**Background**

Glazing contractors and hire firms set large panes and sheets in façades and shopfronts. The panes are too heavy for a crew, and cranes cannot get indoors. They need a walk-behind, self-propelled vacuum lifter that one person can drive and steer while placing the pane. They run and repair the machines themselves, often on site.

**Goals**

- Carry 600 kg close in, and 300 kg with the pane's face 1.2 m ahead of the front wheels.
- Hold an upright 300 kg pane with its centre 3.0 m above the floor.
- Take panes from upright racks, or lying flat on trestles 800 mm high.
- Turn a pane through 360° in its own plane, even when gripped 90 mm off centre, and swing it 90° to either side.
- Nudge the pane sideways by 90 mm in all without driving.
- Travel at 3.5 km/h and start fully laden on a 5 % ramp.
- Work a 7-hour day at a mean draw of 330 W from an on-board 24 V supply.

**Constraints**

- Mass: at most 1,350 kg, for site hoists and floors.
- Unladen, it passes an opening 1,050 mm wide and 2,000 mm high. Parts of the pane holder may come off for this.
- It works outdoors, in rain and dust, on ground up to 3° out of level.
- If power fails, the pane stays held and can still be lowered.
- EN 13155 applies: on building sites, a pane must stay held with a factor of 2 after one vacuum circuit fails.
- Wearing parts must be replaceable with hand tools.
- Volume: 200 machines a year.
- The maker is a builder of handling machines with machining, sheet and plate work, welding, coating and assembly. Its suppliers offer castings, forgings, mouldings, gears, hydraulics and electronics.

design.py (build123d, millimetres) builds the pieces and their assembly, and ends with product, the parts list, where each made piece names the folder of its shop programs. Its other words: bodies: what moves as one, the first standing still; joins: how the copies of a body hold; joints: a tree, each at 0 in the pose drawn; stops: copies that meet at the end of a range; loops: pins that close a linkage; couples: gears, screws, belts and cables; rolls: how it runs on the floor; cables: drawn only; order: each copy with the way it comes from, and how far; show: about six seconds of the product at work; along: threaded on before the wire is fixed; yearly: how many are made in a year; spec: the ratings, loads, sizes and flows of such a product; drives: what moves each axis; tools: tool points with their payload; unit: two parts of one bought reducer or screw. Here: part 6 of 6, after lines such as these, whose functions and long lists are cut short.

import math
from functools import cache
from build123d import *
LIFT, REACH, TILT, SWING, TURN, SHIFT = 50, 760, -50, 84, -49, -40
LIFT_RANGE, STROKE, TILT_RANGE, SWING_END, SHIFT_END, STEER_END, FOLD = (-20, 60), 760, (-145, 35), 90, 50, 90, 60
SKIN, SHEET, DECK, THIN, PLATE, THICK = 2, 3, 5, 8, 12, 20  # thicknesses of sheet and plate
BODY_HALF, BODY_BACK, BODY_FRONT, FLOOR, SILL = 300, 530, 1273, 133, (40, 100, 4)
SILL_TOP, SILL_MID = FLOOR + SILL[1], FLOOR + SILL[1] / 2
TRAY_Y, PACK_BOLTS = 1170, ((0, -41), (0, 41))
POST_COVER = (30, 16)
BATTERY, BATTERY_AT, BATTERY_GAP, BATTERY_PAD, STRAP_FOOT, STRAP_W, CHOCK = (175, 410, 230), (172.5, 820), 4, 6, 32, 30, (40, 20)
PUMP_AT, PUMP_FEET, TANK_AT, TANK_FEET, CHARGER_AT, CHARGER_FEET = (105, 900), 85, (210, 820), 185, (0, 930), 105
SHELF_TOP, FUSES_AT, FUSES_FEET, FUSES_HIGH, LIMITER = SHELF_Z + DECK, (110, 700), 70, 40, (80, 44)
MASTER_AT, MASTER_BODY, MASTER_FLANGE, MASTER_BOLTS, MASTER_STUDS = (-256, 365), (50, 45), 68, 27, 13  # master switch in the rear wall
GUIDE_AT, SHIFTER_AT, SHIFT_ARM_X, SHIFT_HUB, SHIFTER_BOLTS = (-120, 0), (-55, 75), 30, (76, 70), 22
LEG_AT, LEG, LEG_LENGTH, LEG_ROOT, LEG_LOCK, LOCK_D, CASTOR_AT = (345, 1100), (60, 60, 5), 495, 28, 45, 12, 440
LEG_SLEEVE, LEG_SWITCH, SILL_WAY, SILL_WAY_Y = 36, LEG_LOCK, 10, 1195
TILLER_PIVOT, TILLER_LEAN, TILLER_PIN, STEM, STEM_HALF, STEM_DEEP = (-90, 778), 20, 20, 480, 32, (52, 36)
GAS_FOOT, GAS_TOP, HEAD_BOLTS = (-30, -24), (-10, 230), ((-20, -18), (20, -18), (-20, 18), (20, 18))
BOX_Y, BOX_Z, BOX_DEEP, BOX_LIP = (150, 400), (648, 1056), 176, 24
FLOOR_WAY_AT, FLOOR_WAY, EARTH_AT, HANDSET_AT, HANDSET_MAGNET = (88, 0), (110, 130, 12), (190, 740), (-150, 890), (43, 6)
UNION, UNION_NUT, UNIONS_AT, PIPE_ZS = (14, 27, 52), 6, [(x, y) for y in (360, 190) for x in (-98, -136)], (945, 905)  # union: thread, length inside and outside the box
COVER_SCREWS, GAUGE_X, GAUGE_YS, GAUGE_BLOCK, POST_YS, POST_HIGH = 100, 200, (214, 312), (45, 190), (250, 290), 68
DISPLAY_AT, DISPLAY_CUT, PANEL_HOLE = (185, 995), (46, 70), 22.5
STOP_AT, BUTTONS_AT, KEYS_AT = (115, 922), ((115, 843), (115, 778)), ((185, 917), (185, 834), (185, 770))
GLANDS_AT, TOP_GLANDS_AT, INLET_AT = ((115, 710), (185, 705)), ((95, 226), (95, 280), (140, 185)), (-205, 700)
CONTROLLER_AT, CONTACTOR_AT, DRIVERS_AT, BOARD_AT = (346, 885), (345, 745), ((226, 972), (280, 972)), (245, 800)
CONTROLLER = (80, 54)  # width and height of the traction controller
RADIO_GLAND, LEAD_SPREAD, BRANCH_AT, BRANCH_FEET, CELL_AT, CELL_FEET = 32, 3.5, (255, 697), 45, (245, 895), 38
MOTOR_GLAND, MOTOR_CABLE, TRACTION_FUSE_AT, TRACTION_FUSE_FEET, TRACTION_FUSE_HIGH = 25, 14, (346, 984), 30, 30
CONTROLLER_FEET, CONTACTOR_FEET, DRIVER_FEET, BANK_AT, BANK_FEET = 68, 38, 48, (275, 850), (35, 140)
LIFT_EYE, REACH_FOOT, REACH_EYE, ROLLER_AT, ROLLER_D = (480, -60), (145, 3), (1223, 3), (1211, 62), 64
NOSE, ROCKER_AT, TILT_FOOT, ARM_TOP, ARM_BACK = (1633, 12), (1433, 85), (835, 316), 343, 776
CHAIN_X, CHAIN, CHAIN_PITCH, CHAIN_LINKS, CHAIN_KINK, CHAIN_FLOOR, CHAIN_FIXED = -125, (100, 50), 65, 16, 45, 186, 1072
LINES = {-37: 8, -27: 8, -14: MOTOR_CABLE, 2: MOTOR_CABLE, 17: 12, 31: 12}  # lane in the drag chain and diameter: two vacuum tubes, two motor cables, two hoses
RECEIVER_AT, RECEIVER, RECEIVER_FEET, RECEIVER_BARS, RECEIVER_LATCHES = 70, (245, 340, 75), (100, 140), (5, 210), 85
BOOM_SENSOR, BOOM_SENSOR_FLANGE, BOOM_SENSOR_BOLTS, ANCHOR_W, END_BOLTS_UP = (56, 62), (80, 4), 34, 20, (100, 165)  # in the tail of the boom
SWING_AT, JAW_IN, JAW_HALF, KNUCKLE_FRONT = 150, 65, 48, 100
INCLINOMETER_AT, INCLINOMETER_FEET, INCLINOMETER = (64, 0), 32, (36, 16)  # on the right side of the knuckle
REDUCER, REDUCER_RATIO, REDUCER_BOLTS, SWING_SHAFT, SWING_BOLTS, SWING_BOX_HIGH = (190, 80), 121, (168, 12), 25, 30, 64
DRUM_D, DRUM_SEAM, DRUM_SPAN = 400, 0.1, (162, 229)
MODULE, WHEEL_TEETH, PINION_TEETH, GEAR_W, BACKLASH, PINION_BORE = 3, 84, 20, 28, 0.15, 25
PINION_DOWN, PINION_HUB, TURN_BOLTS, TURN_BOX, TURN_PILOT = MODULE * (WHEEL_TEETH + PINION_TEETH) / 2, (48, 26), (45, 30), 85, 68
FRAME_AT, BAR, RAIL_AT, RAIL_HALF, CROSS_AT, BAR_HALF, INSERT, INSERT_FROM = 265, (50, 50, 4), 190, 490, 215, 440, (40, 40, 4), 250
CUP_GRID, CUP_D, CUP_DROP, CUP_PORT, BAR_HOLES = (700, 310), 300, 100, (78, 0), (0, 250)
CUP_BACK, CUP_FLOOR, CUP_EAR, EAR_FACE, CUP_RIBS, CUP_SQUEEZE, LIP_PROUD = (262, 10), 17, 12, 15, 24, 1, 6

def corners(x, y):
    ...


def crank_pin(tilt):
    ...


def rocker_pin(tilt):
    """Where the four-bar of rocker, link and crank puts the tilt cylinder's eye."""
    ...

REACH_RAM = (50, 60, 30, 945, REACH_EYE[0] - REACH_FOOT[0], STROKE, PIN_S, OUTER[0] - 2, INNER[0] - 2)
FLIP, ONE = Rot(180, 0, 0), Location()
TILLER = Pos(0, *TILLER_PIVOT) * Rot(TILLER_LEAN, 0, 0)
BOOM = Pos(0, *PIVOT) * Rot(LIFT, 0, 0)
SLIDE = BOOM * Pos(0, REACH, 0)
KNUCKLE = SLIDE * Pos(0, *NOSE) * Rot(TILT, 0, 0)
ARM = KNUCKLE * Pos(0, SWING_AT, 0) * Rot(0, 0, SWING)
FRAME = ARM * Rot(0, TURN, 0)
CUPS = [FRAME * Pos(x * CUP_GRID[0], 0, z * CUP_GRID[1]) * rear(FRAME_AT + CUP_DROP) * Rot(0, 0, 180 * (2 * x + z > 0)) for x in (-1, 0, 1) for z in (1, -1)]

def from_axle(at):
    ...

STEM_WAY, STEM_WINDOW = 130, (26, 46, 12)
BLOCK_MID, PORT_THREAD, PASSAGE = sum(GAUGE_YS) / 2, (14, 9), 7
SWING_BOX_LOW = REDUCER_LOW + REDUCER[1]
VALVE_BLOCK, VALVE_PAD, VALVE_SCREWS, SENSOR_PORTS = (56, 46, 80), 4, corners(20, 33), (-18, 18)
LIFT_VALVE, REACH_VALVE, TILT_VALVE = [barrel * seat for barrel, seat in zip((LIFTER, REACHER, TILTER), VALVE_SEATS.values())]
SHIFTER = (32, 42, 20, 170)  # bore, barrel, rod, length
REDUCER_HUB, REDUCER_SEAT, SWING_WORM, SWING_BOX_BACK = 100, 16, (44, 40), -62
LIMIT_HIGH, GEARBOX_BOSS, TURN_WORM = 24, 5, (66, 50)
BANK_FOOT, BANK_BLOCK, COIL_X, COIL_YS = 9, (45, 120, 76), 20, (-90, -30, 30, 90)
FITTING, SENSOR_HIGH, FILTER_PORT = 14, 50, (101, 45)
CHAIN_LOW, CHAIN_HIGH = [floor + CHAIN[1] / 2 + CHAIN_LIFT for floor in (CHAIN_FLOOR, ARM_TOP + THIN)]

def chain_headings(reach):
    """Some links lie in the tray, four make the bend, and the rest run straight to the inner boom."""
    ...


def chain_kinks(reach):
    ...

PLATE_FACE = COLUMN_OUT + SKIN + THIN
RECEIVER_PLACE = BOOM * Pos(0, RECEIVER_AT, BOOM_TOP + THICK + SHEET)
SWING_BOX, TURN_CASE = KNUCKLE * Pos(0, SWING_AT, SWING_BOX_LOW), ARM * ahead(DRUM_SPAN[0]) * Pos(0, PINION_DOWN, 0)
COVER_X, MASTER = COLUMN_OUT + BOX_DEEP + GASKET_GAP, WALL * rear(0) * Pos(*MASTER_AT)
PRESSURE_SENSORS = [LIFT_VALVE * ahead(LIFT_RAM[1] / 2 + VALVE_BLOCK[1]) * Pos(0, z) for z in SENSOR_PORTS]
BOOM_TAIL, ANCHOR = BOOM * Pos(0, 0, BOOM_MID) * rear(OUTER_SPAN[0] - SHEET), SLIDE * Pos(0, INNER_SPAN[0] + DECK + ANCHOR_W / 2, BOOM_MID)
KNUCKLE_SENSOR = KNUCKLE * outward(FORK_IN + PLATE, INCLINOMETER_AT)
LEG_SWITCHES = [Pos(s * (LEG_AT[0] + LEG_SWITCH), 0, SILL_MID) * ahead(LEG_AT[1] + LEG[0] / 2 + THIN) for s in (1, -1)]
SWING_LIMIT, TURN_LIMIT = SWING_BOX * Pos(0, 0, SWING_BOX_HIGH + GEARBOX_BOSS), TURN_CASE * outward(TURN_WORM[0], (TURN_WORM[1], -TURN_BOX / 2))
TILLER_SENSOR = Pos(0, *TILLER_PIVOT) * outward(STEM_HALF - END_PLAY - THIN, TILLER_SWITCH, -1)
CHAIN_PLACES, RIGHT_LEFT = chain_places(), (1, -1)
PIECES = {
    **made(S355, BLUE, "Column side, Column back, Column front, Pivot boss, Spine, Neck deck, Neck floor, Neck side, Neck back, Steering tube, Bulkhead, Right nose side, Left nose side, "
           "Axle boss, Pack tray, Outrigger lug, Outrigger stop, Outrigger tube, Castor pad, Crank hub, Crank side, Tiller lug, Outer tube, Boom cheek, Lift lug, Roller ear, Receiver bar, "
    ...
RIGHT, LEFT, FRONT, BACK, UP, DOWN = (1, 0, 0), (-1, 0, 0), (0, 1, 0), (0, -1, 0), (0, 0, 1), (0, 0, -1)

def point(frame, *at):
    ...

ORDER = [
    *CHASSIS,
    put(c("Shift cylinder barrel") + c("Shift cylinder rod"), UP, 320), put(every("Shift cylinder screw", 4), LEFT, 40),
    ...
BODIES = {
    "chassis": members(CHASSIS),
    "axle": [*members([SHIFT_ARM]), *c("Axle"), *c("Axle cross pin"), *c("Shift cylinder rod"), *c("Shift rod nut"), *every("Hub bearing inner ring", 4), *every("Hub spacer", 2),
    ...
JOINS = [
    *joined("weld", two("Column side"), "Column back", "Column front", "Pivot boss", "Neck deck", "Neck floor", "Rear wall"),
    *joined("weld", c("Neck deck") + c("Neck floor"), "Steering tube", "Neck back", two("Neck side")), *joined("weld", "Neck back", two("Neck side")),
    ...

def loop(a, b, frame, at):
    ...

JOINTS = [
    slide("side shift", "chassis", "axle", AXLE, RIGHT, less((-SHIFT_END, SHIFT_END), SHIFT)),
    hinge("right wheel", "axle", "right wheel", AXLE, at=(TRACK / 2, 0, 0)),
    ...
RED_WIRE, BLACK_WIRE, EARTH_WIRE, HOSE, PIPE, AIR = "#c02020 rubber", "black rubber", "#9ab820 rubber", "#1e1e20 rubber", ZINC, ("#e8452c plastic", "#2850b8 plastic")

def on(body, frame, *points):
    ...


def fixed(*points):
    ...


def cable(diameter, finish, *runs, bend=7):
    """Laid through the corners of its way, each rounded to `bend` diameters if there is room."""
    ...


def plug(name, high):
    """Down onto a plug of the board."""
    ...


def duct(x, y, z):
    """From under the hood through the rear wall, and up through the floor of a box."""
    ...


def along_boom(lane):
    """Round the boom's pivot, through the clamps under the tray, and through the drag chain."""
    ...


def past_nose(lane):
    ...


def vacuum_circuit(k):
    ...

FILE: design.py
def vacuum_leads(k):
    s, y, (gx, gy), level = RIGHT_LEFT[k], GAUGE_YS[k], TOP_GLANDS_AT[2], BOX_Z[1] + POST_HIGH + GAUGE_BLOCK[0] / 2
    end, x = BLOCK_MID - s * (GAUGE_BLOCK[1] / 2 + 25), gx - LEAD_SPREAD * s
    return [cable(5, BLACK_WIRE, fixed((s * PUMP_AT[0], PUMP_AT[1] + 40, SHELF_TOP + 74), (s * PUMP_AT[0], PUMP_AT[1] + 40, 530), (s * 62, 900, 530), *([(-62, 800, 545), (66, 800, 545)] if k else []), (70 + 8 * k, 620, 560)),
                  duct(132 + 8 * k, 284, 578), plug(f"pump {k + 1}", 50 + 8 * k)),
            cable(4, BLACK_WIRE, fixed((GAUGE_X - 15, end, level), (160, end, level), (160, end, 1100), (x, gy - LEAD_SPREAD, 1100), (x, gy - LEAD_SPREAD, 960)), plug(f"switch {k + 1}", 58)),
            cable(4, BLACK_WIRE, fixed((GAUGE_X - GAUGE_BLOCK[0] / 2 - 58, y, level), (106, y, level), (106 + 6 * k, gy + LEAD_SPREAD, 1110), (x, gy + LEAD_SPREAD, 1110), (x, gy + LEAD_SPREAD, 960)), plug(f"release {k + 1}", 52))]


def panel_lead(at, deep, high):
    return cable(4, BLACK_WIRE, fixed((at[0], BOX_Y[0] + deep, at[1]), (at[0], BOX_Y[0] + deep + 30, at[1])), plug("panel", high))


POST, STUD, GEAR_TOP, FUSES_TOP = FLOOR + BATTERY[2] + 6, PLATE_FACE + 84, PLATE_FACE + CONTROLLER[1], SHELF_TOP + FUSES_HIGH
POLE_Y, POLE_OUT, POLE_IN = BATTERY_AT[1] + 35 - BATTERY[1] / 2, BATTERY_AT[0] + 55, BATTERY_AT[0] - 55
LIMITER_TOP, BRANCH_TOP, TERMINAL = SHELF_TOP + LIMITER[1], PLATE_FACE + 35, POST_COVER[0] / 2
LIMITER_BACK, LIMITER_FRONT, FUSE_FACE = FUSES_AT[1] + 10 - FUSES_FEET, FUSES_AT[1] + FUSES_FEET - 10, PLATE_FACE + TRACTION_FUSE_HIGH
PLUS_IN, PLUS_OUT, MINUS_IN, MINUS_OUT = corners(MASTER_STUDS, MASTER_STUDS)
TURN_LANE, SWING_LANE, *HOSE_LANES = list(LINES)[2:]
LIVE, SWITCHED = [(CONTACTOR_AT[0], CONTACTOR_AT[1] + z) for z in (-15, 15)]
BANK_LOW, PACK_TOP, TURN_PLUG = BANK_AT[1] - BANK_BLOCK[1], SILL_TOP + THIN + 150, DRUM_SPAN[0] - TURN_BOX / 2 - 6


def from_bank(x, y, z):
    return fixed((x, y, BANK_LOW), (x, y, z), (x, 560, z))


def from_union(at, high):
    return fixed((*at, BOX_Z[1] + UNION[2]), (*at, high))


def master(stud, run, spread=0):
    """Straight away from a stud of the master switch."""
    return on("chassis", MASTER, *[(stud[0], stud[1] + spread, -MASTER_BODY[1] - 12 - z) for z in (0, run)])


def to_drive(diameter, finish, k):
    """One of the three lines from the traction controller: down beside the column, under the neck, and in a loop to the steered wheel."""
    x, y, z, gap = 104 - 10 * k, 14 * (1 - k), 885 + 14 * (k - 1), ((109, 352), (98, 352), (104, 341))[k]
    return cable(diameter, finish, fixed((GEAR_TOP, 314, z), (196 - 6 * k, 300 - 10 * k, z), (158 - 11 * k, 255, 690), (146 - 11 * k, 255, 586), (x, 430, 586), (x, 468, 548), (x, 472, 300 - 4 * k),
                                         (gap[0], 10, gap[1]), (gap[0], -25 - 4 * k, 295 - 6 * k)), on("steering", ONE, (212 - 12 * k, -105 + 12 * k, 280), (247 - 12 * k, y, 235), (112, y, 235)))


def outrigger_lead(k):
    s, x, z = RIGHT_LEFT[k], LEG_AT[0] + LEG_SWITCH, SHELF_TOP + 16 + 10 * k
    return cable(4, BLACK_WIRE, on("chassis", LEG_SWITCHES[k], (0, 0, 22)),
                 fixed((s * x, SILL_WAY_Y, SILL_MID), (s * 232, SILL_WAY_Y, SILL_MID), (s * 232, 1058, SILL_MID), (s * 232, 1058, z), (-146, 1058, z), (-146, LIMITER_FRONT, z)), bend=5)


# Rails, all from two 12 V 120 Ah batteries in series behind the master switch, 250 A, which isolates both poles from outside. Each lead is fused where it leaves a thicker one.
#   230 V, 3 A: inlet to charger (30 A fuse on its output); its earth goes to a screw of its own on the valve plate, which is bolted to the column.
#   24 V control, 5 A (plug "live"): main key, display, receiver and load limiter; then the stop button, the receiver's stop relay and the main contactor's coil (plug "main").
#       Either stop button, or a lost radio link, cuts pump, valves, release, travel and head motors; the valves centre and the spring brakes close.
#     The load limiter reads, each by its own lead, both pressures of the lift cylinder, the boom's length and angle, and both outrigger switches; the chassis' lean by itself;
#       and the knuckle's inclinometer and the swing's potentiometer through the swing motor's cable. Its harness (plug "limiter") branches to that cable and to the traction controller.
#       Lift, telescope out, tilt and swing pass its relays, one for each direction. It opens only those that would leave its chart, so drawing in and the way back are always free:
#         outriggers out, castors down: 600 kg with the boom in, 420 half out and 300 fully out, at every angle; at 110 % the alarm sounds and travel stops. With the boom in, lowering is free.
#         an outrigger folded: also no more than 30 degrees of lift with the head within 15 degrees of straight; swung further, 15 degrees and half the load.
#         The lift ends at 60 degrees. The tilt ends at -110 unless the swing is at one of its ends. At 3 degrees of lean the alarm sounds and travel only creeps.
#   24 V switched, 200 A: main contactor, 25 mm2 to each of the next fuses.
#     power pack, 110 A: its own contactor and 150 A fuse; the board closes that with any valve (plug "contactor").
#       With no power, the left box's cover comes off by its thumb screws; one hand holds a valve's knob and the other works the hand pump.
#     traction controller, 130 A for 10 s, which its slow 100 A fuse bears, 16 mm2: two motor leads of 16 mm2, and a cable for brake and speed encoder; throttle, belly switch and tiller switch in the tiller cable
#     two head motor drivers, 30 A each at the fuse block, 2.5 mm2 (plugs "driver"): one hybrid chain cable each, 3 x 2.5 and 14 x 0.25 mm2, for a radius of five diameters,
#       to motor, Hall encoder and limit switch, and on the swing to brake, potentiometer and inclinometer
#     board, 20 A at the fuse block, 2.5 mm2 (plug "supply"): nine valve coils, 1.25 A each (plug "valves"), from the radio's relays (plug "radio")
#   24 V vacuum, twice 7.5 A, ahead of the 200 A fuse and of every key and stop (plug "live"): each feeds one pump, 2.5 A, which keeps its own reservoir empty (plugs "pump").
#       The vacuum key's "hold" sets both valves to suction. To let go, it is turned to "release" and both buttons are pressed, with contacts and a lead for each valve (plugs "release").
#   Alarm, from either vacuum rail or the 9 V cell (plug "cell"): it sounds, and bars the lift from rising, if a vacuum switch (plugs "switch") disagrees with the key,
#       or if either vacuum rail is lost while the key is on "hold". Keys, buttons, alarm and display are on the plug "panel".
# The board's plugs differ in series or pin count, so that a lead fits only its own socket, or the like one of the other vacuum circuit.
# The hoses are compact ones, which bend to a radius of 50.
# Across each joint a cable hangs in a loop that is long enough for the whole range; the loop's points are given to the nearer body
CABLES = [
    cable(11, RED_WIRE, fixed((-POLE_OUT, POLE_Y - TERMINAL, POST), (-POLE_OUT, 570, POST), (-270, 570, 500)), master(PLUS_IN, 45)[::-1]),
    cable(11, BLACK_WIRE, fixed((POLE_OUT, POLE_Y - TERMINAL, POST), (POLE_OUT, 550, POST), (POLE_IN, 545, 400), (-200, 545, 400), (-243, 576, 500)), master(MINUS_IN, 45)[::-1]),
    cable(11, BLACK_WIRE, fixed((POLE_IN - TERMINAL, POLE_Y, POST), (TERMINAL - POLE_IN, POLE_Y, POST))),
    cable(11, RED_WIRE, master(PLUS_OUT, 75), fixed((-170, 650, 545), (-45, 800, 505), (45, 800, 505), (FUSES_AT[0], FUSES_AT[1] + 40, 505), (FUSES_AT[0], FUSES_AT[1] + 40, FUSES_TOP))),
    cable(11, RED_WIRE, fixed((FUSES_AT[0], FUSES_AT[1] - 35, FUSES_TOP), (FUSES_AT[0], FUSES_AT[1] - 35, 590), (194, 620, 590)), duct(194, 324, 590), fixed((194, LIVE[0], LIVE[1]), (STUD, *LIVE))),
    cable(11, BLACK_WIRE, master(MINUS_OUT, 60), fixed((-180, 690, 560), (-110, 830, 530), (-20, 930, 525), (80, 1064, 520), (80, 1064, POST), (80, TRAY_Y - 43, POST))),
    cable(11, RED_WIRE, fixed((STUD, *SWITCHED), (212, *SWITCHED), (196, 305, 670), (196, 305, 615), (190, 550, 615), (150, 1060, 565), (150, TRAY_Y, 520), (150, TRAY_Y, PACK_TOP + 45))),
    cable(9, BLACK_WIRE, master(MINUS_OUT, 36, -4), fixed((-150, 575, 535), (100, 575, 520), (172, 620, 560)), duct(172, 300, 590), fixed((172, 325, 845), (GEAR_TOP, 325, 845))),
    cable(11, RED_WIRE, fixed((STUD - 4, SWITCHED[0], SWITCHED[1] + 4), (STUD - 4, 357, 830), (STUD - 4, 357, TRACTION_FUSE_AT[1]), (FUSE_FACE, 357, TRACTION_FUSE_AT[1]))),
    cable(9, RED_WIRE, fixed((FUSE_FACE, 335, TRACTION_FUSE_AT[1]), (STUD, 335, TRACTION_FUSE_AT[1]), (STUD, 335, 925), (GEAR_TOP, 335, 925))),
    to_drive(9, RED_WIRE, 0), to_drive(9, BLACK_WIRE, 1), to_drive(6, BLACK_WIRE, 2),
    cable(5, RED_WIRE, fixed((40, CHARGER_AT[1] - 95, 435), (40, 795, 435), (FUSES_AT[0] - 15, 795, 435), (FUSES_AT[0] - 15, FUSES_AT[1] + FUSES_FEET - 10, 435))),
    cable(5, BLACK_WIRE, fixed((-40, CHARGER_AT[1] - 95, 455), (-40, 795, 455), (-135, 770, 470), (-150, 640, 520)), master(MINUS_OUT, 50, 4)[::-1]),
    cable(4, EARTH_WIRE, fixed((INLET_AT[0], BOX_Y[0] + 26, INLET_AT[1] + 7), (INLET_AT[0], 205, INLET_AT[1] + 7), (-110, EARTH_AT[0], EARTH_AT[1] - 18), (-PLATE_FACE - 1.5, EARTH_AT[0], EARTH_AT[1] - 18))),
    cable(7, BLACK_WIRE, fixed((-40, CHARGER_AT[1] - 60, SHELF_TOP + 65), (-40, CHARGER_AT[1] - 60, 550), (-190, 700, 590)), duct(-195, 250, 600), fixed((INLET_AT[0], 250, INLET_AT[1]), (INLET_AT[0], BOX_Y[0] + 26, INLET_AT[1]))),
    cable(7, RED_WIRE, fixed((FUSES_AT[0] + 12, FUSES_AT[1], FUSES_TOP), (FUSES_AT[0] + 12, FUSES_AT[1], 560), (156, 620, 578)), duct(156, 268, 578), plug("live", 66)),
    cable(11, RED_WIRE, fixed((STUD - 6, SWITCHED[0] - 4, SWITCHED[1]), (STUD + 16, 283, SWITCHED[1]), (STUD + 16, 283, BRANCH_AT[1] - 8), (BRANCH_TOP, 283, BRANCH_AT[1] - 8))),
    cable(5, RED_WIRE, fixed((BRANCH_TOP, 262, BRANCH_AT[1]), (130, 262, BRANCH_AT[1])), plug("supply", 45)),
    cable(4, BLACK_WIRE, fixed((PLATE_FACE + 22, *CELL_AT), (120, *CELL_AT)), plug("cell", 36)),
    cable(12, BLACK_WIRE, fixed((-FUSES_AT[0], 670, LIMITER_TOP), (-FUSES_AT[0], 670, 505), (-70, 608, 560), (60, 608, 575), (160, 640, 628)), duct(164, 228, 622), plug("limiter", 84)),
    cable(4, BLACK_WIRE, plug("limiter", 50)[::-1], fixed((140, 300, 930), (140, 322, 945), (GEAR_TOP, 322, 945))),
    cable(4, BLACK_WIRE, plug("limiter", 60)[::-1], fixed((144, DRIVERS_AT[0][0], DRIVERS_AT[0][1] - 8), (PLATE_FACE + 32, DRIVERS_AT[0][0], DRIVERS_AT[0][1] - 8))),
    *[cable(5, BLACK_WIRE, on("lift barrel", place, (0, 0, SENSOR_HIGH), (0, 0, SENSOR_HIGH + 22)), fixed((x, 575, 432), (x, LIMITER_BACK, 432))) for place, x in zip(PRESSURE_SENSORS, (-112, -98))],
    cable(6, BLACK_WIRE, on("boom", BOOM_TAIL, (0, -20, BOOM_SENSOR_FLANGE[1] + 8), (0, -20, 34), (0, -95, 34)), on("boom", BOOM, (0, -70, 30)),
          fixed((0, 170, 1125), (0, 170, 480), (-30, 420, 275), (-30, 572, 275), (-30, 572, 360), (-84, 572, 424), (-84, LIMITER_BACK, 424))),
    cable(4, BLACK_WIRE, on("knuckle", KNUCKLE_SENSOR, (10, 0, INCLINOMETER[1]), (10, 0, 55)),
          on("knuckle", SWING_BOX, (80, -76, SWING_BOX_HIGH / 2), (92, 100, SWING_BOX_HIGH / 2), (SWING_WORM[0] + 30, 100, SWING_BOX_HIGH / 2)), bend=4),
    outrigger_lead(0), outrigger_lead(1),
    # The boom sensor's wire, which its drum pays out
    cable(1, "steel", on("boom", BOOM_TAIL, (0, 0, -BOOM_SENSOR[1])), on("inner boom", ANCHOR, (0, -ANCHOR_W / 2, 0))),
    cable(5, BLACK_WIRE, fixed((GEAR_TOP, 318, 835), (145, 318, 835)), plug("supply", 60)),
    *[cable(5, BLACK_WIRE, fixed((GEAR_TOP, 330 - 12 * k, 860), (175 - 30 * k, 330 - 12 * k, 860), (175 - 30 * k, y + 21, z - 12), (PLATE_FACE + 32, y + 21, z - 12))) for k, (y, z) in enumerate(DRIVERS_AT)],
    cable(4, BLACK_WIRE, fixed((125, CONTACTOR_AT[0] - 25, CONTACTOR_AT[1]), (125, 298, CONTACTOR_AT[1])), plug("main", 40)),
    *[cable(5, RED_WIRE, fixed((BRANCH_TOP, 230 + 16 * k, BRANCH_AT[1]), (185 - 15 * k, 230 + 16 * k, BRANCH_AT[1]), (185 - 15 * k, y + 21, z + 12), (PLATE_FACE + 32, y + 21, z + 12))) for k, (y, z) in enumerate(DRIVERS_AT)],
    *[cable(4, BLACK_WIRE, fixed((PLATE_FACE + 32, y - 21, z - 25), (125, y - 21, z - 25)), plug(f"driver {k}", 36)) for k, (y, z) in enumerate(DRIVERS_AT, 1)],
    cable(4, BLACK_WIRE, fixed((KEYS_AT[0][0], BOX_Y[0] + 30, KEYS_AT[0][1]), (KEYS_AT[0][0], 210, KEYS_AT[0][1]), (STOP_AT[0], 210, STOP_AT[1]), (STOP_AT[0], BOX_Y[0] + 36, STOP_AT[1]))),
    panel_lead((STOP_AT[0], STOP_AT[1] - 6), 36, 40),
    panel_lead(DISPLAY_AT, 28, 70), panel_lead((KEYS_AT[0][0], KEYS_AT[0][1] - 6), 30, 78), panel_lead(KEYS_AT[1], 30, 62), panel_lead(KEYS_AT[2], 30, 54), panel_lead(BUTTONS_AT[0], 30, 31),
    cable(4, BLACK_WIRE, fixed(*[(x, BOX_Y[0] + deep, z) for (x, z), deep in zip((BUTTONS_AT[0], *BUTTONS_AT, BUTTONS_AT[1]), (30, 50, 50, 30))])),
    cable(9, BLACK_WIRE, plug("valves", 70)[::-1], fixed((155, 305, 604), (155, 585, 604), (-160, 585, 604)), duct(-160, 300, 604)[1:], fixed((-180, BANK_AT[0] + COIL_X, 700), (-180, BANK_AT[0] + COIL_X, BANK_AT[1] + COIL_YS[0] - 18))),
    cable(5, BLACK_WIRE, plug("contactor", 34)[::-1], duct(118, 300, 596)[::-1], fixed((130, 1060, 550), (130, TRAY_Y, 500), (135, TRAY_Y, PACK_TOP + 45))),
    cable(22, BLACK_WIRE, on("boom", RECEIVER_PLACE, (-50, -RECEIVER[1] / 2 - 22, 56), (-50, -RECEIVER[1] / 2 - 80, 56)),
          fixed((-100, -110, 1170), (-130, -345, 990), (-130, -265, 790), (-115, 55, GLANDS_AT[0][1]), (GLANDS_AT[0][0], 55, GLANDS_AT[0][1]), (GLANDS_AT[0][0], BOX_Y[0] - 18, GLANDS_AT[0][1])), bend=12),
    cable(10, BLACK_WIRE, fixed(*[(GLANDS_AT[0][0], y, GLANDS_AT[0][1]) for y in (BOX_Y[0] - 18, BOX_Y[0] + 14, 285)], (215, 285, 720), (215, 210, 755)), plug("radio", 45)[1:]),
    cable(4, BLACK_WIRE, on("steering", TILLER_SENSOR, (0, 0, 22), (0, 0, 38)), on("tiller", TILLER, (-16, 28, 10), (-16, 20, STEM - 70), (-6, 0, STEM - 20), (-6, 0, STEM + THIN))),
    cable(4, BLACK_WIRE, on("knuckle", SWING_LIMIT, (0, 24, LIMIT_HIGH / 2), (0, 60, LIMIT_HIGH / 2), (SWING_WORM[0], 100, LIMIT_HIGH), (SWING_WORM[0], 100, -GEARBOX_BOSS - 2))),
    cable(4, BLACK_WIRE, on("swing arm", TURN_LIMIT, (24, 0, LIMIT_HIGH / 2), (56, 0, LIMIT_HIGH / 2), (56, 0, -220), (42, -6, -240))),
    cable(9, BLACK_WIRE, on("tiller", TILLER, (0, 0, STEM + THIN), (0, 0, STEM - 50), (0, 25, STEM - 150), (0, 25, STEM_WAY + 25), (0, 100, STEM_WAY - 30)),
          fixed((100, 10, 880), (172, -30, 800), (180, -40, 610), (185, 55, 610), (GLANDS_AT[1][0], 70, GLANDS_AT[1][1]), (GLANDS_AT[1][0], 215, GLANDS_AT[1][1]), (220, 260, 905), (180, 380, 905), (GEAR_TOP, 380, 905))),
    cable(MOTOR_CABLE, BLACK_WIRE, fixed((*TOP_GLANDS_AT[0], DRIVERS_AT[0][1] + 38), (*TOP_GLANDS_AT[0], BOX_Z[1] + 18), (*TOP_GLANDS_AT[0], 1122), (110, 84, 1122), (CHAIN_X + SWING_LANE, 84, 1122),
                                         (CHAIN_X + SWING_LANE, 20, 1220)),
          along_boom(SWING_LANE), on("inner boom", SLIDE, (-104, 1130, 330)), past_nose(SWING_LANE), on("inner boom", SLIDE, (-78, 1540, 450)),
          on("knuckle", KNUCKLE, (-20, 130, 400), (SWING_WORM[0], 275, 330), (SWING_WORM[0], 275, SWING_BOX_LOW + SWING_BOX_HIGH / 2 + 30)), bend=9),
    cable(MOTOR_CABLE, BLACK_WIRE, fixed((*TOP_GLANDS_AT[1], DRIVERS_AT[1][1] + 38), (*TOP_GLANDS_AT[1], BOX_Z[1] + 18), (*TOP_GLANDS_AT[1], 1138), (110, 84, 1138), (CHAIN_X + TURN_LANE, 102, 1132),
                                         (CHAIN_X + TURN_LANE, 20, 1220)),
          along_boom(TURN_LANE), on("inner boom", SLIDE, (-118, 1130, 315)), past_nose(TURN_LANE), on("inner boom", SLIDE, (-135, 1540, 180), (-116, *NOSE)),
          on("knuckle", KNUCKLE, (-66, 80, -90), (-30, SWING_AT + 25, -122)),
          on("swing arm", ARM, (10, -45, -130), (-200, -10, -130), (-200, TURN_PLUG, -105), (-200, TURN_PLUG, -PINION_DOWN - 8)), bend=9),
    *[lead for k in (0, 1) for lead in vacuum_leads(k)],

    # Oil: pressure and return, then both ports of the lift, shift, telescope and tilt cylinders. The last four are steel pipe as far as the unions, and made-up hoses from there.
    *[cable(12, HOSE, from_bank(x, 300, 620), fixed((x, 980, 595), (x + 106, TRAY_Y - 20, 520), (x + 106, TRAY_Y - 20, PACK_TOP))) for x in (-104, -122)],
    *[cable(12, HOSE, from_bank(x, 245, 584), on("lift barrel", LIFT_VALVE, (port, 60, 125), (port, 60, VALVE_BLOCK[2] / 2))) for x, port in ((-104, -14), (-122, 14))],
    *[cable(12, HOSE, from_bank(x, 272, 602), fixed((x - 20, 1080, 555), (x - 20, 1240, 448), (port, 1330, 425), (port, from_axle(SHIFTER_AT)[0], 360), (port, from_axle(SHIFTER_AT)[0], from_axle(SHIFTER_AT)[1] + SHIFTER[1] / 2)))
      for x, port in ((-104, -80), (-122, -180))],
    *[cable(8, PIPE, fixed((x, BANK_AT[0] + math.copysign(BANK_BLOCK[0], y - BANK_AT[0]), z), (x, y, z), (x, y, BOX_Z[1] - UNION[1])), bend=3) for (x, y), z in zip(UNIONS_AT, 2 * PIPE_ZS)],
    *[cable(12, HOSE, from_union((x, y), 1185), fixed((x - 20, 150, 1260)), on("telescope barrel", REACH_VALVE, (0, 20 - x, -130), (0, 20 - x, port), (0, REACH_RAM[1] / 2 + VALVE_BLOCK[1], port)), bend=10)
      for (x, y), port in zip(UNIONS_AT[:2], (-17, 17))],
    *[cable(12, HOSE, from_union(at, 1165), fixed((CHAIN_X + lane, 50, 1200)), along_boom(lane), on("inner boom", SLIDE, (CHAIN_X + lane, turn, CHAIN_HIGH + 8)),
            on("tilt barrel", TILT_VALVE, (port, 72, turn - 910), (port, 72, VALVE_BLOCK[2] / 2)), bend=5)
      for at, lane, port, turn in zip(UNIONS_AT[2:], HOSE_LANES[::-1], (17, -17), (1025, 1065))],

    # Vacuum, twice: pump, reservoir, release valve, gauge block, filter, drag chain, hollow spindle, divider, three cups.
    *vacuum_circuit(0), *vacuum_circuit(1),
]


def telescoping(pitches):
    """The boom drawn in by so many pitches of the drag chain, which rolls along its tray; one hinge in the bend and the last one follow freely."""
    free = (chain_headings(REACH).count(180) + 4, CHAIN_LINKS)
    return [{"move": {"telescope": -n * CHAIN_PITCH, **{f"chain {k}": round(now - drawn, 2) for k, (now, drawn) in enumerate(zip(chain_kinks(REACH - n * CHAIN_PITCH), chain_kinks(REACH)), 1) if k not in free}},
             "seconds": 0.13, "steady": True} for n in pitches]


product = {
    "name": "Mobile vacuum glass lifter, 600 kg",
    "yearly": 200,
    "pieces": PIECES,
    "bodies": BODIES,
    "joins": JOINS,
    "joints": JOINTS,
    "stops": [{"joint": "side shift", "at": end - SHIFT, "between": ["Shift cylinder barrel-1", "Shift cylinder rod-1"]} for end in (-SHIFT_END, SHIFT_END)]
    + [{"joint": "telescope", "at": end - REACH, "between": ["Telescope cylinder barrel-1", "Telescope cylinder rod-1"]} for end in (0, STROKE)]
    + [{"joint": "steer", "at": end, "between": ["Steering peg-1", "Neck floor-1"]} for end in (-STEER_END, STEER_END)]
    + [{"joint": "tiller", "at": end, "between": [f"Stem {wall}-1", "Tiller lug-1"]} for end, wall in ((0, "front"), (FOLD, "back"))]
    + [{"joint": f"{hand} outrigger", "at": end, "between": [f"Outrigger tube-{k}", f"Outrigger {stop}-{k}"]} for k, hand in ((1, "right"), (2, "left")) for end, stop in ((0, "stop"), (90, "buffer"))],
    "loops": [loop("lift rod", "boom", BOOM, LIFT_EYE), loop("telescope rod", "inner boom", SLIDE, REACH_EYE), loop("links", "knuckle", SLIDE, crank_pin(TILT)),
              loop("tilt rod", "links", SLIDE, rocker_pin(TILT)), loop("gas rod", "tiller", TILLER, GAS_TOP), loop(f"chain {CHAIN_LINKS}", "inner boom", CHAIN_PLACES[-1], (0, 0))],
    "couples": [{"follows": "pinion", "drive": "rotation", "ratio": -WHEEL_TEETH / PINION_TEETH, "between": ["Pinion-1", "Gear wheel-1"]},
                {"follows": "swing input", "drive": "swing", "ratio": REDUCER_RATIO, "between": ["Swing reducer input-1", "Swing reducer output-1"], "unit": True},
                {"follows": "roller", "drive": "telescope", "between": ["Roller-1", "Inner tube-1"], "friction": True}],
    "rolls": {"along": list(FRONT), "driven_by": "travel",
              "wheels": [["travel", "Drive tyre-1"], ["right wheel", "Front tyre-1"], ["left wheel", "Front tyre-2"],
                         ["right castor wheel", "Castor wheel-1"], ["left castor wheel", "Castor wheel-2"]]},
    # The cylinders are rated at 160 bar and peak at the relief valve's 180; the pump gives 5 l/min, and flow regulators set the speeds.
    # These are the full speeds: the first step of a button creeps at a tenth of them.
    # Travel and swing have spring brakes; the other drives are held by a shut valve or a self-locking worm
    "drives": [
        # The motor draws 47 A for its rated torque; the controller's 130 A, less 8 % for saturation, set the peak, which starts the rated load on a slope of 5 %.
        {"joint": "travel", "by": ["Drive motor-1", "Drive hub-1"], "rated": 110, "peak": 280, "speed": 410, "brake": True},
        # Shift and telescope are rated pulling, which is their weaker way; a port relief holds the telescope's push to 110 bar, for its rod's sake.
        {"joint": "side shift", "by": ["Shift cylinder barrel-1", "Shift cylinder rod-1"], "rated": 7800, "peak": 8800, "speed": 12, "brake": True},
        {"joint": "telescope", "by": ["Telescope cylinder barrel-1", "Telescope cylinder rod-1"], "rated": 20000, "peak": 21600, "speed": 42, "brake": True},
        # 49.9 kN on a lever of 470 with the boom level, where the load asks most; the lever falls to 370 at both ends
        {"joint": "lift", "by": ["Lift cylinder barrel-1", "Lift cylinder rod-1"], "rated": 23000, "peak": 26000, "speed": 3.3, "brake": True},
        # 51.7 kN of pull on a lever of 100; the lever runs from 25 (folded) to 150, and 600 kg ask 120 bar at the most
        {"joint": "tilt", "by": ["Tilt cylinder barrel-1", "Tilt cylinder rod-1"], "rated": 5100, "peak": 5800, "speed": 8, "brake": True},
        # 0.95 N m at 3000 rpm through 50:1 (60 %) and 121:1 (75 %); the driver's current limit keeps it to what the reducer bears.
        {"joint": "swing", "by": ["Swing gearbox-1", "Swing output-1"], "rated": 2500, "peak": 2500, "speed": 2.9, "brake": True},
        {"joint": "rotation", "by": ["Rotation gearbox-1", "Rotation output-1"], "rated": 600, "peak": 1400, "speed": 7, "brake": True}],
    "tools": [{"on": "Frame lid-1", "at": point(FRAME, 0, FRAME_AT + CUP_DROP, 0), "payload_kg": 600}],
    "cables": CABLES,
    "order": ORDER,
    "show": [{"move": {"rotation": -TURN}, "seconds": 0.8},
             *telescoping(range(1, 7)),
             {"move": {"swing": -SWING, "tiller": 30}, "seconds": 0.9},
             {"move": {"lift": 5 - LIFT, "tilt": -5 - TILT, "travel": -150}, "seconds": 1.3},
             {"move": {"side shift": 40 - SHIFT, "tiller": 0}, "seconds": 0.5},
             {"move": {"rotation": 0, "swing": 0, "lift": 0, "tilt": 0, "side shift": 0, "travel": 0}, "seconds": 1.6},
             *telescoping(range(5, -1, -1))],
    # The watts are the mean draw that uses 80 % of the batteries in a working day.
    "spec": {"grams": 1200000, "volts": 24, "watts": 330, "run_hours": 7, "use": "outdoor",
             "flows": [{"of": "air", "bar": 0.8, "in": point(CUPS[0], *CUP_PORT, 4), "out": point(CUPS[0], *CUP_PORT, CUP_FLOOR + CUP_BACK[1] + 44), "bore": 6}]},
}
